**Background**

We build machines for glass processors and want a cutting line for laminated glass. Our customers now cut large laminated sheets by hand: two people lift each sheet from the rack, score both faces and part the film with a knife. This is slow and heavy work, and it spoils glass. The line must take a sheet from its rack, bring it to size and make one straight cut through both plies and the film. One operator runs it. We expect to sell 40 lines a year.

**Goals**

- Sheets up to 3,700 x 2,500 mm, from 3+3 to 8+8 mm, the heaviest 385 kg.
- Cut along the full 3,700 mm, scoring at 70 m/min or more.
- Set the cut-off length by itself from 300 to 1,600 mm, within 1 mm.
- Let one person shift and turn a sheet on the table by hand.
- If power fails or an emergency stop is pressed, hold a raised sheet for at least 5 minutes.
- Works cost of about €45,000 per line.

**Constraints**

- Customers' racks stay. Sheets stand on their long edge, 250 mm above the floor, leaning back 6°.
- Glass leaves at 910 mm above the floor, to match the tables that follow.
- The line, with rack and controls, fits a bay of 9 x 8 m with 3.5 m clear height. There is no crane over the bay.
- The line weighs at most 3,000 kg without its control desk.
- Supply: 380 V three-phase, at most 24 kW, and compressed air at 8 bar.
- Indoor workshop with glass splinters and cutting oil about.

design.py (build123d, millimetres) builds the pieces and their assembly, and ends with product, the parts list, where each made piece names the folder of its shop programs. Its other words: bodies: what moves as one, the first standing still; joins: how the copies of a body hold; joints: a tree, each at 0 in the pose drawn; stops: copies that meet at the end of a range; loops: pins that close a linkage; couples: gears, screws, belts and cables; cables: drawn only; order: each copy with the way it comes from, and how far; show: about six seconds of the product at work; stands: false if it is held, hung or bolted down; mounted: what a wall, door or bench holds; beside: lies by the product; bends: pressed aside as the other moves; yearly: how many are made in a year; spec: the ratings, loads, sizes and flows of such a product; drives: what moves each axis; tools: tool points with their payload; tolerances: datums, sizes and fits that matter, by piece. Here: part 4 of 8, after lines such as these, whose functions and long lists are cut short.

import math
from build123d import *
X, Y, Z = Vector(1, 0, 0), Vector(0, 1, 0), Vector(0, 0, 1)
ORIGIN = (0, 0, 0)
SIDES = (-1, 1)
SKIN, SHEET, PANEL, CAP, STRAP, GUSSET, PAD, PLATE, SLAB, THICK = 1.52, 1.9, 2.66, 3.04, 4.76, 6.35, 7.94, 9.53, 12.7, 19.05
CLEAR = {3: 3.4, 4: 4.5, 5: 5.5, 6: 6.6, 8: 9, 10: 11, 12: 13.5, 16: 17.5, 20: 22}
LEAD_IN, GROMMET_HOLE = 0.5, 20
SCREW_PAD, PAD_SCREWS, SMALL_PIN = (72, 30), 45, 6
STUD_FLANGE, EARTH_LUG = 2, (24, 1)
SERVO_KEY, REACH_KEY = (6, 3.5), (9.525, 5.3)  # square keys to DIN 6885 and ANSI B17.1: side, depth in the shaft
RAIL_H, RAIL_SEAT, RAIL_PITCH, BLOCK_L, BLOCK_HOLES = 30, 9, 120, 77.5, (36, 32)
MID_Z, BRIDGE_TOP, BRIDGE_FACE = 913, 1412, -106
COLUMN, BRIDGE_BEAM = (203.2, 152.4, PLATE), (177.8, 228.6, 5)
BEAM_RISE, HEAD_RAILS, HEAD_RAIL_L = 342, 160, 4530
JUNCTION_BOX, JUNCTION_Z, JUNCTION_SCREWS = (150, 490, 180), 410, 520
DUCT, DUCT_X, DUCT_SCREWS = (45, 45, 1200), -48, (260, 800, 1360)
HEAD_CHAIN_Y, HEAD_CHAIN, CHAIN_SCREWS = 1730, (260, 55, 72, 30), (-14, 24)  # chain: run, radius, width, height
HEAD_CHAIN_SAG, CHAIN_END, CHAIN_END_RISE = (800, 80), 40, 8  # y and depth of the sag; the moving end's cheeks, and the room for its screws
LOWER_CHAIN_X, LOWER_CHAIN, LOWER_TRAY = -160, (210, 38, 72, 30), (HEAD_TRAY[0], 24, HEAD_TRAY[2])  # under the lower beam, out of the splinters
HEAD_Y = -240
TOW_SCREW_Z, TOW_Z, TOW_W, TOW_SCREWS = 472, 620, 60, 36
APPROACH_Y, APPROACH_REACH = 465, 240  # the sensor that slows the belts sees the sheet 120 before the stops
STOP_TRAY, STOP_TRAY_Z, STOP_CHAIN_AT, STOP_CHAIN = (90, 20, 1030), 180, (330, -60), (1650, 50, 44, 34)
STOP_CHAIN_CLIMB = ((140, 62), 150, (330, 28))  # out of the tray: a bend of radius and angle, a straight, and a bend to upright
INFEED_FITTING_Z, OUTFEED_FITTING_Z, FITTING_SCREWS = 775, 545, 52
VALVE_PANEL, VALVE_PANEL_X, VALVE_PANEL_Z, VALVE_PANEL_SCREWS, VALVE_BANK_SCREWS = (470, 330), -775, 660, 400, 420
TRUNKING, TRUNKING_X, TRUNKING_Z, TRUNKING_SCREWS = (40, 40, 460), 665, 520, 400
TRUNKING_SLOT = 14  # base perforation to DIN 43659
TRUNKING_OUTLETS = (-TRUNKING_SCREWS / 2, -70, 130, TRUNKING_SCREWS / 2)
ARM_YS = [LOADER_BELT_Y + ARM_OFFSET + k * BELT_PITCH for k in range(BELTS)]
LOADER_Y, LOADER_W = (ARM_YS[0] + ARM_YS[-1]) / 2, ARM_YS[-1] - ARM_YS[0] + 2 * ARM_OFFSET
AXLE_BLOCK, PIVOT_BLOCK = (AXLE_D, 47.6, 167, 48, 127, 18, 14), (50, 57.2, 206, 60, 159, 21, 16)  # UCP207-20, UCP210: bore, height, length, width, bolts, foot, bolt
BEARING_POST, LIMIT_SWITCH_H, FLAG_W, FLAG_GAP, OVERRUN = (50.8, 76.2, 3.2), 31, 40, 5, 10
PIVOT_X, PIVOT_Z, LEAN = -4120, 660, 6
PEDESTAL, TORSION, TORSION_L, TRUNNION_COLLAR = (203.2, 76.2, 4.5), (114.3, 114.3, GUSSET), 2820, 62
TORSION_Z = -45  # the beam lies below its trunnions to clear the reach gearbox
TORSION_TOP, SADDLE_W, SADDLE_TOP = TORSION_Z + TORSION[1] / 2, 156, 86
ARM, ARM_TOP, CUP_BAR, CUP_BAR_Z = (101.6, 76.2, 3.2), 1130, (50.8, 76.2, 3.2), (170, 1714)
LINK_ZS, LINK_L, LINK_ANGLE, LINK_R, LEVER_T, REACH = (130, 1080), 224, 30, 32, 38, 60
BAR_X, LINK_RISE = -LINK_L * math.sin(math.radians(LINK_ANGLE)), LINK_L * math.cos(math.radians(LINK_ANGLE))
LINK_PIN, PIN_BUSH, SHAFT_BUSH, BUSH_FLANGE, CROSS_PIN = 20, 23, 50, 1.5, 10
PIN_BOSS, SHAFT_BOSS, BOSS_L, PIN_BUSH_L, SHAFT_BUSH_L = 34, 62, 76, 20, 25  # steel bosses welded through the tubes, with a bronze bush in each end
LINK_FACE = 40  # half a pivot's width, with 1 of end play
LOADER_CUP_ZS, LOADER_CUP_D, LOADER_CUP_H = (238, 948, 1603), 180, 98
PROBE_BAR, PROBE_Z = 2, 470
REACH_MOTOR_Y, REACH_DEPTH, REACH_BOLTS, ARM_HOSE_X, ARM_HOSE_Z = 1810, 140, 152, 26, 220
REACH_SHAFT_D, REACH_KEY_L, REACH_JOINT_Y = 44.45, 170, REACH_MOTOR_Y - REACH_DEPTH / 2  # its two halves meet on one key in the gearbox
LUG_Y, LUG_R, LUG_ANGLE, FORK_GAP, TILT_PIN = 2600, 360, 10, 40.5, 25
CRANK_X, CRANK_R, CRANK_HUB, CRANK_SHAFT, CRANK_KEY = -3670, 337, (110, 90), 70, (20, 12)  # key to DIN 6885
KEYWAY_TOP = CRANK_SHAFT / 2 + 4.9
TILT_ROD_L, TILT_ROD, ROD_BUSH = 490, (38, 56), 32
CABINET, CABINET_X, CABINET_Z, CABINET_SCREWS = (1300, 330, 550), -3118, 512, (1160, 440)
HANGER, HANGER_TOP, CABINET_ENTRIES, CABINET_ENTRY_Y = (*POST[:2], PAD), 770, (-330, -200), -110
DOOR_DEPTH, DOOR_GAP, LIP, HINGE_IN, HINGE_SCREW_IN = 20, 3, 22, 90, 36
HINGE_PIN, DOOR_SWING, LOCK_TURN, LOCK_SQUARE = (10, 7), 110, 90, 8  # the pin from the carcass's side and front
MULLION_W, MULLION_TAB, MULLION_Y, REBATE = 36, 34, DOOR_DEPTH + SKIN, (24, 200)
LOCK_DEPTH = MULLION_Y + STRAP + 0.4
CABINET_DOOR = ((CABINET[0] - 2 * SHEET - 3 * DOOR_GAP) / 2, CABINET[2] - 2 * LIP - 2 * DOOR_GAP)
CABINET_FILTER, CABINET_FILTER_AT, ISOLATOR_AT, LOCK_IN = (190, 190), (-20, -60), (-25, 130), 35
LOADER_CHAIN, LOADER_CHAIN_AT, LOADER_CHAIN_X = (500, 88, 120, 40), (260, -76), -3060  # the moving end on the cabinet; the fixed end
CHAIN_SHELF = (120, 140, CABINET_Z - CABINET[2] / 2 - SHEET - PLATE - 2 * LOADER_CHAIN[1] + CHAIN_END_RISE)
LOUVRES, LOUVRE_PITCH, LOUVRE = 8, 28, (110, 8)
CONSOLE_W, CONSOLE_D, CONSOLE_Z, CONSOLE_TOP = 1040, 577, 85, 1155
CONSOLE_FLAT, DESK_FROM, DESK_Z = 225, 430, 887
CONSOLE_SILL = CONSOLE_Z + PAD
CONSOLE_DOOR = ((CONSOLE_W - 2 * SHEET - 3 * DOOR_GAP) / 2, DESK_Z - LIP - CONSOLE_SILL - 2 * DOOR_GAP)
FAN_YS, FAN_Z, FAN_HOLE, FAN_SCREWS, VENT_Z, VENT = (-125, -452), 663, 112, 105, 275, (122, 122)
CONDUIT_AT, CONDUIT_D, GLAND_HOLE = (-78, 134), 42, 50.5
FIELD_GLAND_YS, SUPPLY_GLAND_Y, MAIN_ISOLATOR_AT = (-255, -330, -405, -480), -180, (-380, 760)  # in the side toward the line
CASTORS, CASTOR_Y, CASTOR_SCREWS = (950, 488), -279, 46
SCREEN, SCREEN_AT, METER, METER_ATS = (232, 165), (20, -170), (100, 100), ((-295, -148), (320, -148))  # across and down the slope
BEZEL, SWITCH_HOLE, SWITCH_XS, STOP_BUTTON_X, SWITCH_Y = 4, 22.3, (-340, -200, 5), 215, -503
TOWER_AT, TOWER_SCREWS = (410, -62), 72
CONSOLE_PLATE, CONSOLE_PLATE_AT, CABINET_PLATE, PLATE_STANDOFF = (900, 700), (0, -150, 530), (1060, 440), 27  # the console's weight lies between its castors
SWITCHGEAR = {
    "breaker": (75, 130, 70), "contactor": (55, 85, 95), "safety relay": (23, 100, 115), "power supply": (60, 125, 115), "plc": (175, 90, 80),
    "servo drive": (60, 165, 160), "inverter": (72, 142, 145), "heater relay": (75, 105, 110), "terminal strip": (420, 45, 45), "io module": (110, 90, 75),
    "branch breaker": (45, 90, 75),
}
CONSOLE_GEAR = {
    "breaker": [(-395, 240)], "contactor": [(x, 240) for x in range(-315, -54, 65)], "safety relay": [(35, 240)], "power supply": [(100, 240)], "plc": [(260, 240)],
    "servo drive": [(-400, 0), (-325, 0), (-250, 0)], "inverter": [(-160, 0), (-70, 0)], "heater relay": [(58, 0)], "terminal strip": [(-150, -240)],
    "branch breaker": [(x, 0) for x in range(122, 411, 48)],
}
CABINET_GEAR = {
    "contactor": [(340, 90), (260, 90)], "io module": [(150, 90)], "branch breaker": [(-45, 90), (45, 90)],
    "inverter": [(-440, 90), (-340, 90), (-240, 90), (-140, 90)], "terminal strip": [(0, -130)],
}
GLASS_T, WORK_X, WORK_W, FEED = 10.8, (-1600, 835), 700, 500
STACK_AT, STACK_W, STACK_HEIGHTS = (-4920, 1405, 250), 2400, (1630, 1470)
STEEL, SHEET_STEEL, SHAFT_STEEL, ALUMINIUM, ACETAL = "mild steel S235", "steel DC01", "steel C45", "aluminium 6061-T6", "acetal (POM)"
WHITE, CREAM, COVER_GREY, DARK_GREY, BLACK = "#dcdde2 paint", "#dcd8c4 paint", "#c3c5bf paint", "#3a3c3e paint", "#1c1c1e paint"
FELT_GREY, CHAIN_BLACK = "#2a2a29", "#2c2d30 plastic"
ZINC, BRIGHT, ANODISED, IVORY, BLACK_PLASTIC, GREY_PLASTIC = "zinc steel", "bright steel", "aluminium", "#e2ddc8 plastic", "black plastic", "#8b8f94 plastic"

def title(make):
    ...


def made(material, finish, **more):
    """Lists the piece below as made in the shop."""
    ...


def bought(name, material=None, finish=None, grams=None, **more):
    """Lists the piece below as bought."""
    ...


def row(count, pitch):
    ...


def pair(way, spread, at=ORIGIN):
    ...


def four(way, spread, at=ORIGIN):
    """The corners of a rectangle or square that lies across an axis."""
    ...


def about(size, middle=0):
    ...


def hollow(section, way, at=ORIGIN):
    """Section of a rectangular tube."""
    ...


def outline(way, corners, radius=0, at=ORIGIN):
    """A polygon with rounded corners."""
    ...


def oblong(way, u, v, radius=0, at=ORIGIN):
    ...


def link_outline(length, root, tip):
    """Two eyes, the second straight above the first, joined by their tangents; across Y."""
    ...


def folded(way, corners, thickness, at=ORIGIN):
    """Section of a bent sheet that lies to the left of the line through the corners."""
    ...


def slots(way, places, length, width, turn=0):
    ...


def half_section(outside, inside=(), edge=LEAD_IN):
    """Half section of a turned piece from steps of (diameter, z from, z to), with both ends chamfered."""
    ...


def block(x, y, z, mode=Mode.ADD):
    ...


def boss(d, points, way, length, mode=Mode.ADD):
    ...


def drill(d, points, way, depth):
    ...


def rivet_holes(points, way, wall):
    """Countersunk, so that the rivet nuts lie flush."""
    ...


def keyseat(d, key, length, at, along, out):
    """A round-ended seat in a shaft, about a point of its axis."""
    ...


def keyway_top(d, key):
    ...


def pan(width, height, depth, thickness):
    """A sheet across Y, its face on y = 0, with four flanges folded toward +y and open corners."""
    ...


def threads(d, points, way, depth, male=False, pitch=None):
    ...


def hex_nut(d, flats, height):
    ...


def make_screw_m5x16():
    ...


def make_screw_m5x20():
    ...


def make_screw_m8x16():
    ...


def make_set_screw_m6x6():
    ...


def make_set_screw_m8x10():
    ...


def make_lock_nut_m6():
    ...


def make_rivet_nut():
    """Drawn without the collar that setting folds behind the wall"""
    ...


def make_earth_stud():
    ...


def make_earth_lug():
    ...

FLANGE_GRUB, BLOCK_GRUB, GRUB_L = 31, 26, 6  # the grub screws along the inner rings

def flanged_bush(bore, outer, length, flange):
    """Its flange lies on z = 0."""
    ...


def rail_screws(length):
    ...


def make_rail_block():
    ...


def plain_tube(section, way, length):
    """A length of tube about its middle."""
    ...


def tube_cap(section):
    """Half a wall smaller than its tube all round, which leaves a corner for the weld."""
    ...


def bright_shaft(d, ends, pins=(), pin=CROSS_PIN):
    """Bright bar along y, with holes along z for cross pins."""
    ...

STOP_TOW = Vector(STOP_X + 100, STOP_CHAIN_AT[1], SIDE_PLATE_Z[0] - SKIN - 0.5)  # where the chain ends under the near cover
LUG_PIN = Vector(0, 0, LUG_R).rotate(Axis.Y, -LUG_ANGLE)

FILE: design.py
PROBE_AT = (-CUP_BAR[0] / 2, 21, PROBE_Z)


@made(STEEL, WHITE)
def make_torsion_beam():
    return plain_tube(TORSION, Y, TORSION_L)


@made(STEEL, WHITE)
def make_torsion_beam_end():
    with BuildPart() as plate:
        extrude(oblong(Z, about(TORSION[0]), (TORSION_TOP - TORSION[1], 50), 2 * TORSION[2]), SLAB)
        drill(PIVOT_BLOCK[0], [ORIGIN], Z, SLAB)
    return plate.part


@made("structural steel S355", WHITE)
def make_trunnion():
    with BuildPart() as trunnion:
        d, bearing = PIVOT_BLOCK[0], (LOADER_W - TORSION_L) / 2
        revolve(half_section([(d - 0.3, 0, SLAB), (TRUNNION_COLLAR, SLAB, bearing - 19), (d - 0.02, bearing - 19, bearing + 36)], edge=1), Axis.Z)
    return trunnion.part


@made(STEEL, WHITE)
def make_tilt_arm():
    """About the pivot."""
    with BuildPart() as arm:
        extrude(hollow(ARM, Z, (0, 0, TORSION_TOP)), ARM_TOP - TORSION_TOP)
        for z, hole in zip(LINK_ZS, (SHAFT_BOSS, PIN_BOSS)):
            drill(hole, [(0, -ARM[1] / 2, z)], Y, ARM[1])
        drill(GROMMET_HOLE, [(ARM[0] / 2, 0, ARM_HOSE_Z)], -X, ARM[2])
    return arm.part


def pivot_boss(hole, bore):
    """Its outer chamfers take the welds."""
    with BuildPart() as sleeve:
        revolve(half_section([(hole - 0.2, *about(BOSS_L))], [(bore, *about(BOSS_L))], 1), Axis.Z)
    return sleeve.part


@made(STEEL, WHITE)
def make_shaft_boss():
    return pivot_boss(SHAFT_BOSS, SHAFT_BUSH)


@made(STEEL, WHITE)
def make_pin_boss():
    return pivot_boss(PIN_BOSS, PIN_BUSH)


@made("phosphor bronze", "bronze")
def make_shaft_bush():
    return flanged_bush(REACH_SHAFT_D + 0.1, SHAFT_BUSH + 0.05, SHAFT_BUSH_L, SHAFT_BOSS - 4)


def saddle(side):
    """A plate across Y that sits astride the torsion beam; side is its right edge, from the top down."""
    half = [*side, (TORSION[0] / 2 + 0.3, side[-1][1]), (TORSION[0] / 2 + 0.3, TORSION_TOP)]
    return outline(Y, half + [(-x, z) for x, z in half[::-1]], 5)


@made(STEEL, WHITE)
def make_arm_gusset():
    with BuildPart() as gusset:
        extrude(saddle([(ARM[0] / 2 - 8, SADDLE_TOP), (SADDLE_W / 2, TORSION_TOP + 16), (SADDLE_W / 2, TORSION_Z)]), GUSSET / 2, both=True)
    return gusset.part


@made(STEEL, WHITE)
def make_arm_cap():
    with BuildPart() as cap:
        add(tube_cap(ARM))
        drill(GROMMET_HOLE, [(ARM_HOSE_X, 0, 0)], Z, CAP)
    return cap.part


@made(STEEL, WHITE)
def make_cup_bar():
    with BuildPart() as bar:
        extrude(hollow(CUP_BAR, Z, (0, 0, CUP_BAR_Z[0])), CUP_BAR_Z[1] - CUP_BAR_Z[0])
        drill(PIN_BOSS, [(0, -CUP_BAR[1] / 2, z + LINK_RISE) for z in LINK_ZS], Y, CUP_BAR[1])
        drill(CLEAR[16], [(-CUP_BAR[0] / 2, 0, z) for z in LOADER_CUP_ZS], X, CUP_BAR[0])
        rivet_holes(pair(Z, FITTING_SCREWS, PROBE_AT), X, CUP_BAR[2])
    return bar.part


CUP_STEM = CUP_BAR[0] + 22


@bought("glass-lifting vacuum cup 180 mm on an aluminium disc, with touch valve, sprung stem M16, 1500 N", "aluminium", "black rubber", 1300, threads=threads(16, [ORIGIN], -Z, CUP_STEM, True))
def make_loader_cup():
    """Ported in the stem's end and on both sides of the neck; ports without a hose keep their plugs."""
    with BuildPart() as cup:
        r, h = LOADER_CUP_D / 2, LOADER_CUP_H
        back = [(0, -CUP_STEM), (8, -CUP_STEM), (8, 0), (22, 0), (22, 8), (17, 8), (17, h - 48), (30, h - 44), (30, h - 34), (r - 14, h - 30), (r - 8, h - 14)]
        revolve(outline(Y, back + [(r, h), (r - 4, h), (r - 18, h - 8), (4, h - 8), (4, h - 20), (0, h - 20)]), Axis.Z)
    return cup.part


@made(SHAFT_STEEL, "blackened steel")
def make_reach_lever():
    with BuildPart() as lever:
        extrude(link_outline(LINK_L, LINK_R + 4, LINK_R - 8), LEVER_T)
        drill(REACH_SHAFT_D + 0.1, [ORIGIN], -Y, LEVER_T)  # it slides along bar as drawn
        block(about(REACH_KEY[0]), (-LEVER_T, 0), (0, keyway_top(REACH_SHAFT_D, REACH_KEY)), Mode.SUBTRACT)
        drill(16, [(0, 0, LINK_L)], -Y, LEVER_T)
        drill(8, [(0, -LEVER_T / 2, 0)], -Z, 2 * LINK_R)
    return lever.part


def upper_link(hole):
    with BuildPart() as link:
        extrude(link_outline(LINK_L, LINK_R + 14, LINK_R - 4), PLATE / 2, both=True)
        drill(hole, [(0, -PLATE / 2, z) for z in (0, LINK_L)], Y, PLATE)
    return link.part


@made(STEEL, WHITE)
def make_tapped_link():
    return upper_link(16)


@made(STEEL, WHITE)
def make_plain_link():
    return upper_link(LINK_PIN)


LEVER_YS = [y - LINK_FACE - LEVER_T / 2 for y in ARM_YS]
NEAR_KEYSEATS, FAR_KEYSEATS = (
    [(REACH_JOINT_Y + s * (REACH_KEY_L / 4 - 4), REACH_KEY_L / 2 + 8), *[(y, LEVER_T) for y in ys]] for s, ys in zip(SIDES, (LEVER_YS[:2], LEVER_YS[2:])))


def reach_shaft(ends, keyseats):
    """The seat of the gearbox's key runs out at the inner end."""
    with BuildPart() as shaft:
        add(bright_shaft(REACH_SHAFT_D, ends))
        for y, length in keyseats:
            extrude(keyseat(REACH_SHAFT_D, REACH_KEY, length, (0, y, 0), Y, Z), REACH_KEY[0], mode=Mode.SUBTRACT)
    return shaft.part


@made("alloy steel 42CrMo4", BRIGHT)
def make_near_reach_shaft():
    return reach_shaft((LEVER_YS[0] - 26, REACH_JOINT_Y - 2), NEAR_KEYSEATS)


@made("alloy steel 42CrMo4", BRIGHT)
def make_far_reach_shaft():
    return reach_shaft((REACH_JOINT_Y + 2, ARM_YS[-1] + 50), FAR_KEYSEATS)


@made(STEEL, WHITE)
def make_reach_torque_plate():
    with BuildPart() as plate:
        shaft = (0, 0, LINK_ZS[0])
        extrude(saddle([(102, LINK_ZS[0] + 102), (102, TORSION_Z - 40)]), SLAB, dir=Y)
        drill(REACH_SHAFT_D + 24, [shaft], Y, SLAB)
        drill(CLEAR[12], four(Y, REACH_BOLTS, shaft), Y, SLAB)
    return plate.part


@made(STEEL, WHITE)
def make_tilt_lug():
    """Slides over the torsion beam; the reach shaft passes through it."""
    with BuildPart() as lug:
        throw = LUG_PIN - Z * TORSION_Z
        extrude(link_outline(throw.length, 110, 55).rotate(Axis.Y, -throw.get_angle(Z)).moved(Pos(Z * TORSION_Z)), SLAB / 2, both=True)
        extrude(oblong(Y, about(TORSION[0] + 0.4), about(TORSION[1] + 0.4, TORSION_Z), 2 * TORSION[2]), SLAB, both=True, mode=Mode.SUBTRACT)
        drill(REACH_SHAFT_D + 10, [(0, -SLAB / 2, LINK_ZS[0])], Y, SLAB)
        drill(TILT_PIN, [LUG_PIN - Y * SLAB / 2], Y, SLAB)
    return lug.part


@made("structural steel S355", WHITE)
def make_crank_hub():
    with BuildPart() as hub:
        d, length = CRANK_HUB
        outside = [(d - 10.3, -length / 2, -FORK_GAP / 2), (d, *about(FORK_GAP)), (d - 10.3, FORK_GAP / 2, length / 2)]
        revolve(half_section(outside, [(CRANK_SHAFT + 0.03, *about(length))], 1), Axis.Z)
        block((0, KEYWAY_TOP), about(CRANK_KEY[0]), about(length), Mode.SUBTRACT)
    return hub.part


@made(STEEL, WHITE)
def make_crank_cheek():
    with BuildPart() as cheek:
        extrude(link_outline(CRANK_R, 80, 45), SLAB / 2, both=True)
        drill(CRANK_HUB[0] - 10, [(0, -SLAB / 2, 0)], Y, SLAB)
        drill(TILT_PIN, [(0, -SLAB / 2, CRANK_R)], Y, SLAB)
    return cheek.part


@made(STEEL, ZINC)
def make_crank_washer():
    with BuildPart() as washer:
        boss(CRANK_SHAFT + 22, [ORIGIN], Z, PLATE)
        drill(CLEAR[16], [ORIGIN], Z, PLATE)
    return washer.part


@made(STEEL, WHITE)
def make_tilt_rod():
    with BuildPart() as rod:
        thick, wide = TILT_ROD
        extrude(link_outline(TILT_ROD_L, wide / 2, wide / 2), thick / 2, both=True)
        drill(ROD_BUSH, [(0, -thick / 2, z) for z in (0, TILT_ROD_L)], Y, thick)
    return rod.part


TILT_GRIP, TILT_THREAD = FORK_GAP + 2 * SLAB + 0.1, 27


@made(SHAFT_STEEL, ZINC, threads=threads(16, [(0, 0, -TILT_GRIP - 3)], -Z, TILT_THREAD - 3, True))
def make_tilt_pin():
    with BuildPart() as pin:
        steps = [(16, -TILT_GRIP - TILT_THREAD, -TILT_GRIP - 3), (13, -TILT_GRIP - 3, -TILT_GRIP), (TILT_PIN - 0.03, -TILT_GRIP, 0), (36, 0, 8)]
        revolve(half_section(steps, edge=1.5), Axis.Z)
    return pin.part


# ---------------------------------------------------------------- Loader cabinet and console

SLOPE = Plane((0, -CONSOLE_FLAT, CONSOLE_TOP), X, (0, DESK_Z - CONSOLE_TOP, DESK_FROM - CONSOLE_FLAT))
EAR, EAR_T = 9, 3  # a bought unit's screws stand this far beyond its case, on ears this thick


def cut_out(plane, places, size):
    """The opening for a unit whose bezel has this size."""
    with BuildSketch(plane) as sketch, Locations(*places):
        Rectangle(size[0] - 2 * BEZEL, size[1] - 2 * BEZEL)
    return sketch.sketch


def gear_screws(kind, at):
    width, height, _ = SWITCHGEAR[kind]
    return pair(X, width + 2 * EAR, at) if width > 2 * height else pair(Z, height + 2 * EAR, at)


def plate_screws(gear, y):
    return [p for kind, places in gear.items() for x, z in places for p in gear_screws(kind, (x, y, z))]


def mounting_plate(size, gear, wall_y=0):
    """Stands off the back wall on two flanges."""
    with BuildPart() as plate:
        half = size[0] / 2
        extrude(folded(Z, [(-half, wall_y - SHEET), (-half, -PLATE_STANDOFF), (half, -PLATE_STANDOFF), (half, wall_y - SHEET)], STRAP), size[1] / 2, both=True)
        drill(4, plate_screws(gear, -PLATE_STANDOFF), Y, STRAP)
    return plate.part


def hinge_heights(door, middle=0):
    return [middle + z for z in row(2, door[1] - 2 * HINGE_IN)]


@made(SHEET_STEEL, DARK_GREY)
def make_cabinet_shell():
    with BuildPart() as shell:
        width, depth, top = CABINET[0], CABINET[1], CABINET[2] / 2
        extrude(folded(X, [(-depth, LIP - top), (-depth, -top), (0, -top), (0, top), (-depth, top), (-depth, top - LIP)], SHEET), width / 2 - SHEET, both=True)
        drill(CLEAR[8], four(Y, CABINET_SCREWS), -Y, SHEET)
        drill(GLAND_HOLE, [(x, CABINET_ENTRY_Y, -top) for x in CABINET_ENTRIES], Z, SHEET)
    return shell.part


@made(SHEET_STEEL, DARK_GREY)
def make_cabinet_end():
    """Its louvres are cut as slots"""
    with BuildPart() as end:
        extrude(oblong(X, (-CABINET[1], 0), about(CABINET[2]), 2 * SHEET), SHEET / 2, both=True)
        extrude(slots(X, [(-CABINET[1] / 2, z - 90) for z in row(LOUVRES, LOUVRE_PITCH)], *LOUVRE), SHEET, both=True, mode=Mode.SUBTRACT)
        drill(CLEAR[5], [(-SHEET / 2, HINGE_SCREW_IN - CABINET[1], z) for z in hinge_heights(CABINET_DOOR)], X, SHEET)
    return end.part


def door_pan(size, filtered, holes=()):
    with BuildPart() as door:
        pan(*size, DOOR_DEPTH, SKIN)
        if filtered:
            extrude(cut_out(Plane.XZ, [CABINET_FILTER_AT], CABINET_FILTER), -SKIN, mode=Mode.SUBTRACT)
        if holes:
            drill(SWITCH_HOLE, [(x, 0, z) for x, z in holes], Y, SKIN)
    return door.part


@made(SHEET_STEEL, DARK_GREY)
def make_cabinet_left_door():
    return door_pan(CABINET_DOOR, True)


@made(SHEET_STEEL, DARK_GREY)
def make_cabinet_right_door():
    return door_pan(CABINET_DOOR, True, [ISOLATOR_AT, (LOCK_IN - CABINET_DOOR[0] / 2, 0)])


def mullion(height):
    """Behind the doors' meeting edges: they shut on it, and the lock's tongue turns behind it."""
    with BuildPart() as bar:
        tab = MULLION_Y + MULLION_TAB
        extrude(folded(X, [(tab, height), (MULLION_Y, height), (MULLION_Y, 0), (tab, 0)], STRAP), MULLION_W / 2, both=True)
    return bar.part


@made(STEEL, DARK_GREY)
def make_cabinet_mullion():
    return mullion(CABINET[2] - 2 * SHEET)


@made(SHEET_STEEL, DARK_GREY)
def make_door_rebate():
    """On a left door's edge; the right door shuts on it."""
    with BuildPart() as strip:
        extrude(oblong(Y, about(REBATE[0]), about(REBATE[1]), 4, (0, DOOR_DEPTH, 0)), SKIN, dir=Y)
    return strip.part


@made(STEEL, DARK_GREY)
def make_cabinet_mounting_plate():
    return mounting_plate(CABINET_PLATE, CABINET_GEAR)


@made(SHEET_STEEL, DARK_GREY)
def make_chain_shelf():
    """Hangs under the cabinet; about the moving end of the loader's chain."""
    with BuildPart() as shelf:
        length, width, height = CHAIN_SHELF
        extrude(folded(X, [(-width / 2, -CAP), (width / 2, -CAP), (width / 2, height)], CAP, (40, 0, 0)), -length)
        drill(CLEAR[4], pair(Y, CHAIN_SCREWS[1], (CHAIN_SCREWS[0], 0, 0)), -Z, CAP)
    return shelf.part


CONSOLE_DOOR_Z = CONSOLE_SILL + DOOR_GAP + CONSOLE_DOOR[1] / 2
CASTOR_ATS = four(Z, CASTORS, (0, CASTOR_Y, 0))


@made(SHEET_STEEL, CREAM)
def make_console_hood():
    """Back, top, slope and desk in one sheet."""
    with BuildPart() as hood:
        line = [(0, CONSOLE_Z), (0, CONSOLE_TOP), (-CONSOLE_FLAT, CONSOLE_TOP), (-DESK_FROM, DESK_Z), (-CONSOLE_D, DESK_Z), (-CONSOLE_D, DESK_Z - LIP)]
        extrude(folded(X, line, SHEET), CONSOLE_W / 2 - SHEET, both=True)
        extrude(cut_out(SLOPE, [SCREEN_AT], SCREEN), -SHEET, mode=Mode.SUBTRACT)
        extrude(cut_out(SLOPE, METER_ATS, METER), -SHEET, mode=Mode.SUBTRACT)
        drill(SWITCH_HOLE, [(x, SWITCH_Y, DESK_Z) for x in (*SWITCH_XS, STOP_BUTTON_X)] + [(*TOWER_AT, CONSOLE_TOP)], -Z, SHEET)
        drill(CLEAR[4], pair(X, TOWER_SCREWS, (*TOWER_AT, CONSOLE_TOP)), -Z, SHEET)
    return hood.part


def console_side(vented):
    with BuildPart() as side:
        face = -SHEET / 2
        corners = [(0, CONSOLE_Z), (0, CONSOLE_TOP), (-CONSOLE_FLAT, CONSOLE_TOP), (-DESK_FROM, DESK_Z), (-CONSOLE_D, DESK_Z), (-CONSOLE_D, CONSOLE_Z)]
        extrude(outline(X, corners, 2 * SHEET), SHEET / 2, both=True)
        drill(CLEAR[5], [(face, HINGE_SCREW_IN - CONSOLE_D, z) for z in hinge_heights(CONSOLE_DOOR, CONSOLE_DOOR_Z)], X, SHEET)
        if vented:
            drill(FAN_HOLE, [(face, y, FAN_Z) for y in FAN_YS], X, SHEET)
            drill(CLEAR[4], [p for y in FAN_YS for p in four(X, FAN_SCREWS, (face, y, FAN_Z))], X, SHEET)
            extrude(cut_out(Plane.YZ, [(y, VENT_Z) for y in FAN_YS], VENT), SHEET, both=True, mode=Mode.SUBTRACT)
            drill(GLAND_HOLE, [(face, *CONDUIT_AT)], X, SHEET)
        else:
            drill(GLAND_HOLE, [(face, y, CONDUIT_AT[1]) for y in (*FIELD_GLAND_YS, SUPPLY_GLAND_Y)], X, SHEET)
            drill(SWITCH_HOLE, [(face, *MAIN_ISOLATOR_AT)], X, SHEET)
    return side.part


@made(SHEET_STEEL, CREAM)
def make_console_fan_side():
    return console_side(True)


@made(SHEET_STEEL, CREAM)
def make_console_plain_side():
    return console_side(False)


@made(SHEET_STEEL, CREAM)
def make_console_floor():
    with BuildPart() as floor:
        extrude(oblong(Z, about(CONSOLE_W - 2 * SHEET), (-CONSOLE_D, -SHEET)), PAD)
        drill(CLEAR[6], [p for at in CASTOR_ATS for p in four(Z, CASTOR_SCREWS, at)], Z, PAD)
    return floor.part


@made(STEEL, CREAM)
def make_console_mullion():
    return mullion(DESK_Z - SHEET - CONSOLE_SILL)


@made(SHEET_STEEL, CREAM)
def make_console_left_door():
    return door_pan(CONSOLE_DOOR, False)


@made(SHEET_STEEL, CREAM)
def make_console_right_door():
    return door_pan(CONSOLE_DOOR, False, [(LOCK_IN - CONSOLE_DOOR[0] / 2, 0)])


@made(STEEL, CREAM)
def make_console_mounting_plate():
    return mounting_plate(CONSOLE_PLATE, CONSOLE_GEAR, -CONSOLE_PLATE_AT[1])


# ---------------------------------------------------------------- Bought fittings of the cabinets

HINGE_UNIT, LOCK_UNIT = "concealed cabinet hinge, weld-on door leaf, tapped frame leaf", "quarter-turn cabinet lock with key-locked wing handle and detent, 22 mm"


@bought(HINGE_UNIT, "steel", ZINC, 70, threads=threads(5, [(0, HINGE_SCREW_IN, 0)], X, 10))
def make_hinge_frame_leaf():
    """From the carcass's side, x = 0, round the door's flange to the pin."""
    with BuildPart() as leaf:
        x, y = HINGE_PIN
        extrude(outline(Z, [(0, 26), (28, 26), (28, y - 0.5), (x, y - 0.5), (x, y - 3.5), (32, y - 3.5), (32, 30), (10, 30), (10, 46), (0, 46)]), 15, both=True)
        boss(9, [(x, y, -15)], Z, 30)
        drill(5.1, [(x, y, -15)], Z, 30)
        drill(5, [(0, HINGE_SCREW_IN, 0)], X, 10)
    return leaf.part


@bought(HINGE_UNIT, "steel", ZINC, 40)
def make_hinge_door_leaf():
    with BuildPart() as leaf:
        x, y = HINGE_PIN
        for z in row(2, 42.2):
            extrude(outline(Z, [(x - 3.5, SKIN), (x + 20, SKIN), (x + 20, SKIN + 2), (x + 3, y + 4), (x - 3.5, y + 4)], at=(0, 0, z)), 6, both=True)
        boss(5, [(x, y, -25)], Z, 50)
    return leaf.part


@bought("swivel castor 63 with plate and brake, 80 kg", "steel", "#2e2d2a paint", 420)
def make_castor():
    with BuildPart() as castor:
        extrude(oblong(Z, about(62), about(62), 6, (0, 0, CONSOLE_Z)), -EAR_T)
        boss(46, [(0, 0, CONSOLE_Z)], -Z, 16)
        for x in (-16, 13.5):
            extrude(outline(X, [(-16, CONSOLE_Z - 14), (16, CONSOLE_Z - 14), (30, 24), (12, 24)], at=(x, 0, 0)), 2.5)
        boss(63, [(-12, 20, 31.5)], X, 24)
        extrude(outline(X, [(10, 72), (10, 70), (62, 60), (62, 62)]), 12, both=True)
        boss(10, [(-17, 20, 31.5)], X, 34)
        drill(CLEAR[6], four(Z, CASTOR_SCREWS, (0, 0, CONSOLE_Z)), -Z, EAR_T)
    return castor.part


def clipped_case(size, depth, panel):
    """A bezel on z = 0, its case through the cut-out, and two sprung catches behind the panel."""
    width, height = size[0] - 2 * BEZEL - 0.3, size[1] - 2 * BEZEL - 0.3
    extrude(oblong(Z, about(size[0]), about(size[1]), 4), 7)
    block(about(width), about(height), (-depth, 0))
    for s in SIDES:
        x = s * width / 2
        extrude(outline(Y, [(x, -panel - 0.05), (x + s * 0.75, -panel - 0.05), (x, -panel - 5)]), 6, both=True)
        block((x - s * 1.5, x - s * 4), about(16), (-depth + 3, -0.3), Mode.SUBTRACT)
        block((x, x - s * 4), about(16), (-0.8, -0.3), Mode.SUBTRACT)
        for y in (-7, 7):
            block((x, x - s * 4), about(2, y), (-depth + 3, -0.3), Mode.SUBTRACT)


def louvred_filter(size, panel):
    with BuildPart() as vent:
        clipped_case(size, 26, panel)
        with Locations((0, 0, 7)), GridLocations(1, 11, 1, int(size[1] // 11) - 2):
            Box(size[0] - 26, 5, 70, mode=Mode.SUBTRACT)
    return vent.part


@bought("snap-in cabinet air filter 190 x 190", "ABS", "#b9bcbf plastic", 260)
def make_cabinet_filter():
    return louvred_filter(CABINET_FILTER, SKIN)


@bought("snap-in cabinet air filter 122 x 122", "ABS", BLACK_PLASTIC, 110)
def make_console_filter():
    return louvred_filter(VENT, SHEET)


@bought("touchscreen panel 24 V, 9 inch", "ABS", "#4c5558 plastic", 900)
def make_touchscreen():
    with BuildPart() as screen:
        clipped_case(SCREEN, 40, SHEET)
        block(about(SCREEN[0] - 44), about(SCREEN[1] - 44), (5, 7), Mode.SUBTRACT)
    return screen.part


@bought("panel instrument 24 V, 92 x 92 cut-out: heater timer, heater power", "ABS", "#66625f plastic", 300)
def make_panel_instrument():
    with BuildPart() as meter:
        clipped_case(METER, 70, SHEET)
        block(about(80), (0, 40), (5.5, 7), Mode.SUBTRACT)
        boss(12, [(x, -28, 7) for x in row(4, 21)], Z, 1.5)
    return meter.part


PANEL_THREAD = threads(22, [ORIGIN], -Z, 14, True, 1)


def panel_barrel():
    boss(22, [ORIGIN], -Z, 14)
    block(about(14), about(14), (-44, -14))


@bought("panel nut M22 x 1", "PA6", BLACK_PLASTIC, 3, threads=threads(22, [ORIGIN], Z, 6, pitch=1))
def make_panel_nut():
    return hex_nut(22, 27, 6)


@bought("selector switch 22 mm, 24 V 3 A, with legend plate", "ABS", "#4a4846 plastic", 45, threads=PANEL_THREAD)
def make_selector_switch():
    with BuildPart() as switch:
        panel_barrel()
        extrude(oblong(Z, about(34), (-18, 40), 3), 2)
        boss(29, [ORIGIN], Z, 11)
        block(about(7), about(26), (11, 24))
    return switch.part


@bought("emergency stop button 22 mm, two NC contacts 24 V 3 A, with guard collar", "ABS", "#ee5a1c plastic", 90, threads=PANEL_THREAD)
def make_emergency_stop():
    with BuildPart() as button:
        panel_barrel()
        revolve(outline(Y, [(0, 0), (38, 0), (38, 26), (35, 26), (33, 3), (13, 3), (13, 24), (20, 26), (20, 34), (12, 39), (0, 40)]), Axis.Z)
    return button.part


@bought("emergency stop button in a surface box, two NC contacts 24 V 3 A", "ABS", "#e0c020 plastic", 220)
def make_stop_station():
    with BuildPart() as station:
        extrude(oblong(Z, about(72), (-88, 14), 6), 5)
        extrude(oblong(Z, about(72), (-88, -16), 6), 55)
        boss(26, [(0, -52, 55)], Z, 20)
        boss(40, [(0, -52, 75)], Z, 12)
        drill(CLEAR[6], pair(X, PAD_SCREWS), Z, 5)
    return station.part


@bought("main isolator switch 380 V 63 A, padlockable, panel mounted, 22 mm", "ABS", "#d8452a plastic", 180, threads=PANEL_THREAD)
def make_isolator():
    with BuildPart() as switch:
        panel_barrel()
        extrude(oblong(Z, about(72), about(72), 6), 10)
        boss(54, [ORIGIN], Z, 22)
        block(about(62), about(13), (22, 38))
    return switch.part


@bought(LOCK_UNIT, "zinc", "chrome", 50, threads=PANEL_THREAD)
def make_lock_barrel():
    with BuildPart() as barrel:
        revolve(half_section([(22, -14, 0), (30, 0, 8)], [(14.1, -14, 8)]), Axis.Z)
        extrude(outline(Z, [(-2, -2), (12, -2), (12, 5), (5, 12), (-2, 12)], at=(0, 0, 3)), 3, mode=Mode.SUBTRACT)
    return barrel.part


LOCK_END = -LOCK_DEPTH - CAP + 0.3


@bought(LOCK_UNIT, "zinc", "chrome", 60, threads=threads(6, [(0, 0, LOCK_END)], Z, 12))
def make_lock_handle():
    with BuildPart() as handle:
        extrude(oblong(Z, about(14), (-50, 16), 6, (0, 0, 8.1)), 12)
        boss(14, [(0, 0, -LOCK_DEPTH)], Z, LOCK_DEPTH + 9)
        block((0, 11), about(4), (3.05, 5.95))
        block(about(LOCK_SQUARE), about(LOCK_SQUARE), (LOCK_END, 0))
        drill(6, [(0, 0, LOCK_END)], Z, 12)
    return handle.part


@made(STEEL, ZINC)
def make_lock_tongue():
    with BuildPart() as tongue:
        extrude(oblong(Z, (-LOCK_IN, 12), about(24), 6), -CAP)
        block(about(LOCK_SQUARE + 0.2), about(LOCK_SQUARE + 0.2), (-CAP, 0), Mode.SUBTRACT)
    return tongue.part


@bought("conduit gland M50", "PA6", BLACK_PLASTIC, 60, threads=threads(50, [ORIGIN], -Z, 14, True, 1.5))
def make_conduit_gland():
    with BuildPart() as gland:
        revolve(half_section([(50, -14, 0), (60, 0, 8), (54, 8, 32)], [(CONDUIT_D + 1, -14, 32)]), Axis.Z)
    return gland.part


@bought("gland lock nut M50", "PA6", BLACK_PLASTIC, 12, threads=threads(50, [ORIGIN], Z, 8, pitch=1.5))
def make_gland_nut():
    return hex_nut(50, 60, 8)


@bought("axial fan 120 x 38, 24 V 6 W", "PBT", BLACK_PLASTIC, 300, threads=threads(4, four(Z, FAN_SCREWS), Z, 14))
def make_fan():
    with BuildPart() as fan:
        extrude(oblong(Z, about(120), about(120), 6), 38)
        drill(FAN_HOLE, [ORIGIN], Z, 38)
        boss(50, [(0, 0, 3)], Z, 35)
        block(about(116), about(6), (34, 38))
        with Locations((0, 0, 17)), PolarLocations(37, 7):
            Box(32, 26, 1.5, rotation=(40, 0, 0))
        drill(4, four(Z, FAN_SCREWS), Z, 14)
    return fan.part


@bought("wire finger guard for a 120 fan", "steel", "chrome", 45)
def make_fan_guard():
    with BuildPart() as guard:
        with BuildSketch():
            for r in range(58, 15, -8):
                Circle(r)
                Circle(r - 1.8, mode=Mode.SUBTRACT)
            for angle in (45, -45):
                Rectangle(FAN_SCREWS * math.sqrt(2), 3, rotation=angle)
            with GridLocations(FAN_SCREWS, FAN_SCREWS, 2, 2):
                Circle(5)
                Circle(CLEAR[4] / 2, mode=Mode.SUBTRACT)
        extrude(amount=2)
    return guard.part


TOWER_POLE, TOWER_TERMINALS, TIER_H, TIER_D = 175, 100, 60, 66
TIER_THREADS = threads(40, [ORIGIN], Z, 8, pitch=2) + threads(40, [(0, 0, TIER_H)], Z, 7, True, 2)


@bought("signal tower base 24 V with foot, cable bush and terminals", "ABS", "#e4e4dc plastic", 260, threads=threads(40, [(0, 0, TOWER_POLE)], Z, 7, True, 2))
def make_tower_base():
    with BuildPart() as base:
        revolve(half_section([(22, -6, 0), (64, 0, 5), (24, 5, 70), (54, 70, TOWER_POLE), (40, TOWER_POLE, TOWER_POLE + 7)]), Axis.Z)
        block(about(TOWER_SCREWS + 14), about(20), (0, 5))
        drill(16, [(0, 0, -6)], Z, TOWER_TERMINALS + 6)
        drill(CLEAR[4], pair(X, TOWER_SCREWS), Z, 5)
    return base.part


def light_tier():
    with BuildPart() as tier:
        revolve(half_section([(TIER_D, 0, TIER_H), (40, TIER_H, TIER_H + 7)], [(40, 0, 8), (30, 8, TIER_H + 7)]), Axis.Z)
    return tier.part


@bought("signal tower LED tier 24 V 2 W, green", "PC", "#1c7a4a plastic", 70, threads=TIER_THREADS)
def make_green_tier():
    return light_tier()


@bought("signal tower LED tier 24 V 2 W, amber", "PC", "#ffa21a plastic", 70, threads=TIER_THREADS)
def make_amber_tier():
    return light_tier()


@bought("signal tower LED tier 24 V 2 W, red", "PC", "#d8322c plastic", 70, threads=TIER_THREADS)
def make_red_tier():
    return light_tier()


@bought("signal tower cap", "ABS", "#e4e4dc plastic", 20, threads=TIER_THREADS[:1])
def make_tower_cap():
    with BuildPart() as cap:
        revolve(half_section([(TIER_D, 0, 16)], edge=2), Axis.Z)
        drill(40, [ORIGIN], Z, 8)
    return cap.part


def switchgear(kind):
    """A case on y = 0 with its ears, and a step for the terminals above and below."""
    width, height, depth = SWITCHGEAR[kind]
    with BuildPart() as case:
        block(about(width), (-0.6 * depth, 0), about(height))
        block(about(width), (-depth, 0), about(0.7 * height))
        for ear in gear_screws(kind, ORIGIN):
            block(about(2 * EAR, ear.X), (-EAR_T, 0), about(2 * EAR, ear.Z))
        drill(CLEAR[4], gear_screws(kind, ORIGIN), -Y, EAR_T)
        drill(6, [(x, -0.6 * depth, s * 0.425 * height) for x in row(max(width // 18, 1), 16) for s in SIDES], Y, 4)
    return case.part


@bought("circuit breaker 3-pole 380 V 50 A", "PA6", GREY_PLASTIC, 800)
def make_breaker():
    return switchgear("breaker")


@bought("motor circuit breaker 3-pole 380 V, set to its branch's current", "PA6", GREY_PLASTIC, 300)
def make_branch_breaker():
    return switchgear("branch breaker")


@bought("contactor 3-pole 380 V 50 A, with mirror contact, coil 24 V", "PA6", GREY_PLASTIC, 480)
def make_contactor():
    return switchgear("contactor")


@bought("dual-channel safety relay 24 V", "PA6", "#e0c020 plastic", 200)
def make_safety_relay():
    return switchgear("safety relay")


@bought("power supply 220 V to 24 V 10 A, fused and short-circuit proof", "aluminium", ANODISED, 900)
def make_power_supply():
    return switchgear("power supply")


@bought("PLC 24 V, 36 inputs, 32 outputs, two analogue outputs, three pulse axes", "ABS", "#3c3f44 plastic", 700)
def make_plc():
    return switchgear("plc")


@bought("servo drive 220 V 750 W, 5 A, 15 A peak", "ABS", BLACK_PLASTIC, 1500)
def make_servo_drive():
    return switchgear("servo drive")


@bought("frequency inverter 380 V 2.2 kW, 5.5 A, fan-cooled, with brake output", "ABS", "#3c3f44 plastic", 1200)
def make_inverter():
    return switchgear("inverter")


@bought("solid-state relay 380 V 40 A with soft start, on a heat sink, with thermal cut-out", "aluminium", BLACK_PLASTIC, 900)
def make_heater_relay():
    return switchgear("heater relay")


@bought("terminal strip 600 V 50 A with earth terminals", "PA6", GREY_PLASTIC, 700)
def make_terminal_strip():
    return switchgear("terminal strip")


@bought("remote input and output module 24 V, 16 + 16", "ABS", "#3c3f44 plastic", 350)
def make_io_module():
    return switchgear("io module")


SWITCHGEAR_PIECES = dict(zip(SWITCHGEAR, (
    make_breaker, make_contactor, make_safety_relay, make_power_supply, make_plc, make_servo_drive, make_inverter, make_heater_relay, make_terminal_strip, make_io_module,
    make_branch_breaker,
)))

# ---------------------------------------------------------------- Bought air fittings, switches and cable ways


def eared_base(screws=FITTING_SCREWS, height=20):
    extrude(oblong(Z, about(screws + 14), about(height), 3), EAR_T)
    drill(CLEAR[5], pair(X, screws), Z, EAR_T)


@bought("air pressure regulator G1/4 with gauge and bracket, 0.5 to 8.5 bar", "aluminium", "#4a2a30 paint", 240)
def make_regulator():
    with BuildPart() as regulator:
        eared_base()
        extrude(oblong(Z, about(38), about(38), 4), 44)
        boss(30, [(0, 19, 24)], Y, 36)
        boss(14, [(0, -19, 24)], -Y, 14)
        boss(42, [(0, -50, 14)], Z, 28)
        drill(36, [(0, -50, 42)], -Z, 2)
    return regulator.part


@bought("solenoid valve 5/2, G1/4, 24 V 3 W", "aluminium", "#b9b8a8 paint", 220)
def make_solenoid_valve():
    with BuildPart() as valve:
        eared_base()
        block(about(36), (-28, 8), (0, 36))
        block(about(26), (8, 30), (4, 32))
        boss(12, pair(X, 20, (0, -10, 36)), Z, 12)
    return valve.part


@bought("proportional pressure valve 24 V, 0 to 10 V, 0.05 to 9 bar", "aluminium", "#3c3f44 paint", 350)
def make_proportional_valve():
    with BuildPart() as valve:
        eared_base()
        extrude(oblong(Z, about(38), about(56), 4), 48)
        block(about(24), (4, 18), (47, 48), Mode.SUBTRACT)
    return valve.part


VALVE_XS = row(14, 28)

@bought("valve bank, 14 solenoid valves 3/2, 24 V 3 W each, with through port and 6 bar regulator plate", "aluminium", "#596068 paint", 4200)
def make_valve_bank():
    with BuildPart() as bank:
        eared_base(VALVE_BANK_SCREWS, 30)
        block(about(400), (-15, 75), (0, 24))
        with Locations(*[(x, 42, 40) for x in VALVE_XS]):
            Box(22, 110, 32)
        boss(12, [(x, -15, 14) for x in VALVE_XS], -Y, 14)
    return bank.part


@bought("inductive limit switch 24 V, block type, 8 mm range on any metal", "PBT", "#3c3f44 plastic", 70)
def make_limit_switch():
    with BuildPart() as switch:
        eared_base()
        extrude(oblong(Z, about(36), about(26), 3), LIMIT_SWITCH_H)
    return switch.part


@bought("cutting-oil reservoir 80 mL, pressurised with the cutter's air, with metering screw", "aluminium", ANODISED, 110)
def make_oil_reservoir():
    with BuildPart() as reservoir:
        eared_base()
        extrude(oblong(Z, about(38), about(70), 6), 34)
        boss(16, [(0, 35, 17)], Y, 8)
    return reservoir.part


@bought("fibre-optic glass edge sensor 24 V", "PBT", "#3c3f44 plastic", 30)
def make_edge_sensor():
    with BuildPart() as sensor:
        eared_base()
        extrude(oblong(Z, about(36), about(26), 2), 18)
        boss(4, [(0, -9, 14)], X, 95)
    return sensor.part


@bought("fibre-optic glass sensor 24 V with a side-looking probe 240 long", "PBT", "#3c3f44 plastic", 45)
def make_approach_sensor():
    with BuildPart() as sensor:
        eared_base()
        extrude(oblong(Z, about(36), about(26), 2), 60)
        boss(6, [(0, 0, 54)], -Y, APPROACH_REACH)
    return sensor.part


@bought("glass contact switch 24 V with sprung plunger", "zinc", "#3c3f44 paint", 160)
def make_glass_probe():
    with BuildPart() as probe:
        eared_base()
        extrude(oblong(Z, about(32), about(30), 3), 55)
        revolve(half_section([(8, 50, LOADER_CUP_H - 10), (20, LOADER_CUP_H - 10, LOADER_CUP_H - 2)]), Axis.Z)
    return probe.part


@bought("terminal box 490 x 150 x 180, IP54, with terminals and earth stud", "steel", WHITE, 4500)
def make_junction_box():
    with BuildPart() as box:
        width, height, depth = JUNCTION_BOX
        extrude(oblong(Z, about(width - 4), about(height - 4), 5), depth)
        extrude(oblong(Z, about(width), about(height), 6, (0, 0, depth - 18)), 18)
        block(about(40), about(JUNCTION_SCREWS + 20), (0, EAR_T))
        drill(CLEAR[6], pair(Y, JUNCTION_SCREWS), Z, EAR_T)
    return box.part


def trunking_slots(length):
    return row(int(length // 14) - 1, 14)


def trunking(size, screws, outlets=None):
    """Along x on z = 0, with holes in the lid over the screws and where tubes leave."""
    width, height, length = size
    with BuildPart() as duct:
        extrude(hollow((width, height, 1.5), X, (0, 0, height / 2)), length / 2, both=True)
        extrude(slots(Z, [(x, 0) for x in screws], TRUNKING_SLOT, CLEAR[5]), 1.5, mode=Mode.SUBTRACT)
        drill(14, [(x, 0, height) for x in outlets or screws], -Z, 1.5)
        with Locations(*[(x, 0, height / 2) for x in trunking_slots(length)]):
            Box(8.5, width, height - 12, mode=Mode.SUBTRACT)
    return duct.part


@bought("slotted cable trunking 45 x 45", "PVC", GREY_PLASTIC, 450)
def make_column_trunking():
    return trunking(DUCT, [z - DUCT_SCREWS[1] for z in DUCT_SCREWS])


@bought("slotted cable trunking 40 x 40", "PVC", "#686c70 plastic", 140)
def make_slotted_trunking():
    return trunking(TRUNKING, row(2, TRUNKING_SCREWS), TRUNKING_OUTLETS)


def chain_line(size, *steps):
    """A chain's centre line across Y: along +x from its fixed end, then through straights and bends of (radius, angle)."""
    run, _, _, height = size
    with BuildLine() as line:
        edge = Line((0, height / 2), (run, height / 2))
        for step in steps:
            edge = JernArc(edge @ 1, edge % 1, *step) if isinstance(step, tuple) else Line(edge @ 1, edge @ 1 + edge % 1 * step)
    return Plane.XZ * line.wire()


def swerve(run, drop):
    """Two like bends that lower a chain's free run."""
    radius, angle = (run**2 + drop**2) / (4 * abs(drop)), 2 * math.degrees(math.atan(drop / run))
    return (radius, angle), (radius, -angle)


def energy_chain(size, line):
    """Inner and outer links in turn, each with two side plates and two cross bars."""
    width, height = size[2:]
    count = round(line.length / (1.5 * height)) // 2 * 2 + 1
    pins = [line @ ((height / 2 + (line.length - height) * k / count) / line.length) for k in range(count + 1)]
    links = [(Location(((a + b).X / 2, (a + b).Z / 2), math.degrees(math.atan2((b - a).Z, (b - a).X))), (b - a).length) for a, b in zip(pins, pins[1:])]
    with BuildPart() as chain:
        for first, face, plate in ((0, width / 2, height), (1, width / 2 - 2, height - 2)):
            with BuildSketch(Plane.XZ.offset(face), Plane.XZ.offset(3 - face)):
                for place, pitch in links[first::2]:
                    with Locations(place):
                        SlotCenterToCenter(pitch, plate)
            extrude(amount=-3)
        with BuildSketch(Plane.XZ), Locations(*[place for place, _ in links]), GridLocations(1, height - 5.5, 1, 2):
            Rectangle(0.4 * height, 2.5)
        extrude(amount=width / 2 - 2.5, both=True)
        block((2 * CHAIN_SCREWS[0], 4), about(width - 1), (0, EAR_T))
        for y in row(2, width - 3):
            block((-6, height / 4), about(2, y), (0, height / 2))
        drill(CLEAR[5], END_SCREWS, Z, EAR_T)
    return chain.part


def chain_end(size, screws):
    """The moving end's bracket on z = 0; its cheeks take the last link, which comes from +x."""
    width, height = size[2:]
    back = min(p.X for p in screws) + CHAIN_SCREWS[0]
    with BuildPart() as end:
        extrude(outline(Y, [(back, 0), (CHAIN_END, 0), (CHAIN_END, CHAIN_END_RISE + height), (0, CHAIN_END_RISE + height), (back, CHAIN_END_RISE)], 2), width / 2 + 3.5, both=True)
        block((back, CHAIN_END), about(width + 1), (EAR_T, CHAIN_END_RISE + height), Mode.SUBTRACT)
        drill(CLEAR[5], screws, Z, EAR_T)
    return end.part


END_SCREWS, STOP_END_SCREWS = pair(Y, CHAIN_SCREWS[1], (CHAIN_SCREWS[0], 0, 0)), pair(X, CHAIN_SCREWS[1], (CHAIN_SCREWS[0] - CHAIN_SCREWS[1] / 2, 0, 0))
HEAD_CHAIN_Z, CHAIN_MOUTH_Y = MID_Z + BEAM_RISE + BRIDGE_BEAM[1] / 2 + SHEET, HEAD_Y - CHAIN_SCREWS[0] + 1
HEAD_CHAIN_RISE = MID_Z + TOW_Z - CAP - CHAIN_END_RISE - HEAD_CHAIN[3] - HEAD_CHAIN_Z - 2 * HEAD_CHAIN[1] + HEAD_CHAIN_SAG[1]
HEAD_CHAIN_LINE = chain_line(HEAD_CHAIN, (HEAD_CHAIN[1], 180), *swerve(HEAD_CHAIN_Y + HEAD_CHAIN[0] - HEAD_CHAIN_SAG[0], HEAD_CHAIN_SAG[1]),
                             *swerve(HEAD_CHAIN_SAG[0] - CHAIN_MOUTH_Y - CHAIN_END, -HEAD_CHAIN_RISE), CHAIN_END)
LOWER_CHAIN_LINE = chain_line(LOWER_CHAIN, (LOWER_CHAIN[1], 180), HEAD_CHAIN_Y + LOWER_CHAIN[0] - CHAIN_MOUTH_Y)
STOP_CHAIN_KNEE = chain_line(STOP_CHAIN, *STOP_CHAIN_CLIMB) @ 1 + Vector(STOP_CHAIN_AT[0], 0, STOP_TRAY_Z + SHEET)
STOP_CHAIN_LINE = chain_line(STOP_CHAIN, *STOP_CHAIN_CLIMB, STOP_TOW.Z - CHAIN_END_RISE - STOP_CHAIN[3] / 2 - STOP_CHAIN[1] - STOP_CHAIN_KNEE.Z,
                             (STOP_CHAIN[1], 90), STOP_CHAIN_KNEE.X - STOP_CHAIN[1] - STOP_TOW.X - 1)
LOADER_CHAIN_LINE = chain_line(LOADER_CHAIN, (LOADER_CHAIN[1], 180), LOADER_CHAIN_X + LOADER_CHAIN[0] - CABINET_X - LOADER_CHAIN_AT[0] - 1)


@bought("energy chain 22 x 62, radius 55", "PA6", CHAIN_BLACK, 2400)
def make_head_chain():
    return energy_chain(HEAD_CHAIN, HEAD_CHAIN_LINE)


@bought("energy chain 22 x 62, radius 38", "PA6", CHAIN_BLACK, 2250)
def make_lower_head_chain():
    return energy_chain(LOWER_CHAIN, LOWER_CHAIN_LINE)


@bought("moving end of an energy chain 22 x 62, with tie comb", "PA6", CHAIN_BLACK, 40)
def make_head_chain_end():
    return chain_end(HEAD_CHAIN, END_SCREWS)


@bought("energy chain 26 x 34, radius 50", "PA6", CHAIN_BLACK, 1900)
def make_stop_chain():
    return energy_chain(STOP_CHAIN, STOP_CHAIN_LINE)


@bought("moving end of an energy chain 26 x 34, with tie comb", "PA6", CHAIN_BLACK, 35)
def make_stop_chain_end():
    return chain_end(STOP_CHAIN, STOP_END_SCREWS)


@bought("energy chain 32 x 110, radius 88", "PA6", CHAIN_BLACK, 1500)
def make_loader_chain():
    return energy_chain(LOADER_CHAIN, LOADER_CHAIN_LINE)


@bought("moving end of an energy chain 32 x 110, with tie comb", "PA6", CHAIN_BLACK, 60)
def make_loader_chain_end():
    return chain_end(LOADER_CHAIN, END_SCREWS)


def foot_switch():
    with BuildPart() as pedal:
        extrude(outline(Y, [(-48, 0), (48, 0), (54, 70), (36, 105), (-36, 105), (-54, 70)], 8), 100, both=True)
        extrude(outline(Y, [(-44, 8), (44, 8), (50, 69), (34, 101), (-34, 101), (-50, 69)], 6, (0, 60, 0)), 160, mode=Mode.SUBTRACT)
        extrude(outline(X, [(-100, 40), (-100, 106), (-50, 106)]), 60, both=True, mode=Mode.SUBTRACT)
        extrude(outline(X, [(-92, 8), (60, 8), (60, 44), (-92, 26)]), 36, both=True)
    return pedal.part


@bought("foot switch with hood 24 V 3 A: air cushion", "aluminium", "#6c6c68 paint", 900)
def make_grey_pedal():
    return foot_switch()


@bought("foot switch with hood 24 V 3 A: cycle start", "aluminium", "#2c6e68 paint", 900)
def make_green_pedal():
    return foot_switch()


# ---------------------------------------------------------------- The work


def glass(length, width, thickness):
    with BuildPart() as sheet:
        extrude(oblong(Z, (0, length), about(width)), thickness)
    return sheet.part


@bought("laminated glass 5 + 5", "glass", "clear", prop=True)
def make_work_sheet():
    return glass(-FEED - WORK_X[0], WORK_W, GLASS_T)


@bought("laminated glass 5 + 5, the length that is cut off", "glass", "clear", prop=True)
def make_cut_piece():
    return glass(WORK_X[1] + FEED, WORK_W, GLASS_T)


@bought("laminated glass 5 + 5, 2400 x 1630", "glass", "#587c6a paint", prop=True)
def make_stock_sheet():
    return glass(STACK_HEIGHTS[0], STACK_W, GLASS_T)


@bought("laminated glass 5 + 5, 2400 x 1470", "glass", "#4c6a5c paint", prop=True)
def make_short_sheet():
    return glass(STACK_HEIGHTS[1], STACK_W, GLASS_T)


@bought("glass storage rack, L type", "steel", DARK_GREY, 60000, prop=True)
def make_glass_rack():
    """About the foot of the front sheet."""
    with BuildPart() as rack:
        def leaning(back, up):
            point = Vector(-back, 0, up).rotate(Axis.Y, -LEAN)
            return point.X, point.Z
        floor, pack = -STACK_AT[2], 2 * GLASS_T
        frame = [(60, floor), (60, floor + 90), (10, floor + 90), leaning(-10, 0), leaning(pack, 0), leaning(pack, 1400), leaning(pack + 70, 1400), (-100, floor + 90), (-480, floor + 90), (-480, floor)]
        for y in row(2, 1100):
            extrude(outline(Y, frame, at=(0, y, 0)), 40, both=True)
        block((-470, -390), about(1100), (floor, floor + 80))
    return rack.part


# ---------------------------------------------------------------- Putting it together

PLACES, BODIES, JOINS, BESIDE = {}, {"frame": []}, [], []
JOINTS, STOPS, LOOPS, COUPLES, DRIVES = [], [], [], [], []


def toward(point, way, x_dir=None):
    """The place at a point, with the piece's z along a way."""
    return Plane(point, x_dir or (Y if abs(way.X) > 0.9 else X), way).location


def copy_name(make, number=1):
    return f"{title(make)}-{number}"


def copy_at(point):
    """The copy whose origin lies at a point."""
    return [copy_name(make, k) for make, places in PLACES.items() for k, place in enumerate(places, 1) if (place.position - point).length < 1]


class Stage:
    """A stretch of the order of assembly, in a frame of its own. What is put here goes on one body."""

    def __init__(self, body="frame", frame=Location(), steps=None):
        self.body, self.frame, self.steps = body, frame, [] if steps is None else steps

    def at(self, place=Location(), body=None):
        """The same stretch in another frame or on another body."""
        return Stage(body or self.body, self.frame * place, self.steps)

    def aside(self, place=Location(), body=None):
        """A group that is built aside."""
        return Stage(body or self.body, self.frame * place)

    def point(self, at=ORIGIN):
        return [round(v, 4) for v in (self.frame * Pos(Vector(at))).position]

    def way(self, way):
        return [round(v, 7) for v in (self.frame * Pos(way)).position - self.frame.position]

    def put(self, make, *places, way=Z, travel=60, **joins):
        """Puts copies on from a way, or with the last step if the way is None, and joins each to the copies named."""
        names = []
        for place in places or [Location()]:
            PLACES.setdefault(make, []).append(self.frame * place)
            names.append(copy_name(make, len(PLACES[make])))
        BODIES.setdefault(self.body, []).extend(names)
        JOINS.extend([name, other, kind] for kind, others in joins.items() for name in names for other in others)
        if way is None:
            self.steps[-1]["put"] += names
        else:
            self.steps.append({"put": list(names), "from": self.way(way), "travel": travel})
        return names

    def screw(self, make, points, way, travel=None, **joins):
        """Puts screws, nuts, pins or bushes on along their own axes. Screws without a lock nut get medium threadlocker."""
        length = make.__name__.rpartition("x")[2]
        return self.put(make, *[toward(p, way) for p in points], way=way, travel=travel or (int(length) + 15 if length.isdigit() else 30), **joins)

    def by_way_of(self, *moves):
        """The last step comes round corners: the moves lead from its place outward."""
        self.steps[-1] = {"put": self.steps[-1]["put"], "path": [self.way(move) for move in moves]}

    def bring(self, name, group, way=Z, travel=300):
        self.steps += [{"group": name, "steps": group.steps}, {"put": ["@" + name], "from": self.way(way), "travel": travel}]

    def joint(self, kind, on, axis, at=ORIGIN, span=None, **more):
        """This stage's body moves on another; the joint takes the body's name."""
        more |= {"range": list(span)} if span else {}
        JOINTS.append({"name": self.body, "type": kind, "on": on, "moves": self.body, "at": self.point(at), "axis": self.way(axis), **more})

    def drive(self, by, rated, peak, speed, brake=False):
        DRIVES.append({"joint": self.body, "by": by, "rated": rated, "peak": peak, "speed": speed, "brake": brake})

    def stop(self, at, between):
        STOPS.append({"joint": self.body, "at": at, "between": between})

    def air_slide(self, on, axis, at, span, cylinder, newtons, speed, bar=6):
        """A slide that air cylinders drive and stop: rated at its working pressure, peak at the supply's 8 bar."""
        self.joint("slide", on, axis, at, span)
        self.drive(cylinder, newtons, round(newtons * 8 / bar), speed)
        for end in span:
            self.stop(end, cylinder)


def fit_pulley(stage, make, place, bore, width, hub, way):
    pulley = stage.put(make, place, way=way)
    stage.at(place).screw(make_set_screw_m8x10, [(0, bore / 2 + 10, (width + hub) / 2)], Y)
    return pulley


def fit_on_shaft(shaft, carrier, fixed, turning, place, bore, grub, way):
    """Slides a bearing unit or a hollow drive on a shaft, and runs its grub screw down."""
    names = shaft.at(body=carrier).put(fixed, place, way=way) + shaft.put(turning, place, way=None)
    shaft.at(place).screw(make_set_screw_m6x6, [(0, bore / 2 + GRUB_L, grub)], Y)
    return names


def fit_eared(stage, make, places, screws=FITTING_SCREWS, screw=make_screw_m5x16, tube=None):
    """Screwed on by two ears; a thin tube gets rivet nuts first."""
    for place in places:
        seat = stage.at(place)
        if tube:
            seat.screw(make_rivet_nut, pair(X, screws), Z, crimp=tube)
        seat.put(make)
        seat.screw(screw, pair(X, screws, (0, 0, EAR_T)), Z)


def fit_rail(stage, make, length, place, blocks, body):
    """A rail comes with its carriages on it; one that covers a screw is slid aside."""
    seat, screws = stage.at(place), rail_screws(length)
    seat.put(make)
    carriages = seat.at(body=body).put(make_rail_block, *[Pos(x, 0, 0) for x in blocks], way=None)
    seat.screw(make_screw_m5x20, [(x, 0, RAIL_SEAT) for x in screws], Z)
    slid = {name: seat.way(X * (x + RAIL_PITCH / 2 - at)) for name, at in zip(carriages, blocks) for x in screws if abs(x - at) < BLOCK_L / 2 + 5}
    if slid:
        seat.steps[-1]["aside"] = slid


def fit_cylinder(seat, barrel, rod, size, body, out, wall, screw):
    """A compact cylinder on a wall, its rod so far out."""
    names = seat.put(barrel) + seat.at(body=body).put(rod, Pos(0, 0, out), way=None)
    seat.screw(screw, four(Z, size[4], (0, 0, -wall)), -Z)
    return names


def fit_machine(stage, make, feet, at, way, *moves):
    stage.put(make, Pos(Vector(at) + Z * PAD), way=way)
    if moves:
        stage.by_way_of(*moves)
    for side in pair(X, feet[0], Vector(at) + Z * (PAD + 6)):
        stage.screw(make_screw_m8x16, pair(Y, feet[1], side), Z)


def weld_stud(stage, place, metal):
    """An earth stud, which is masked for painting. Gives its place."""
    seat = stage.at(place)
    seat.put(make_earth_stud, weld=metal)
    return seat


def fit_earth_lug(stud):
    stud.put(make_earth_lug, Pos(0, 0, STUD_FLANGE))
    stud.screw(make_lock_nut_m6, [(0, 0, STUD_FLANGE + EARTH_LUG[1])], Z)
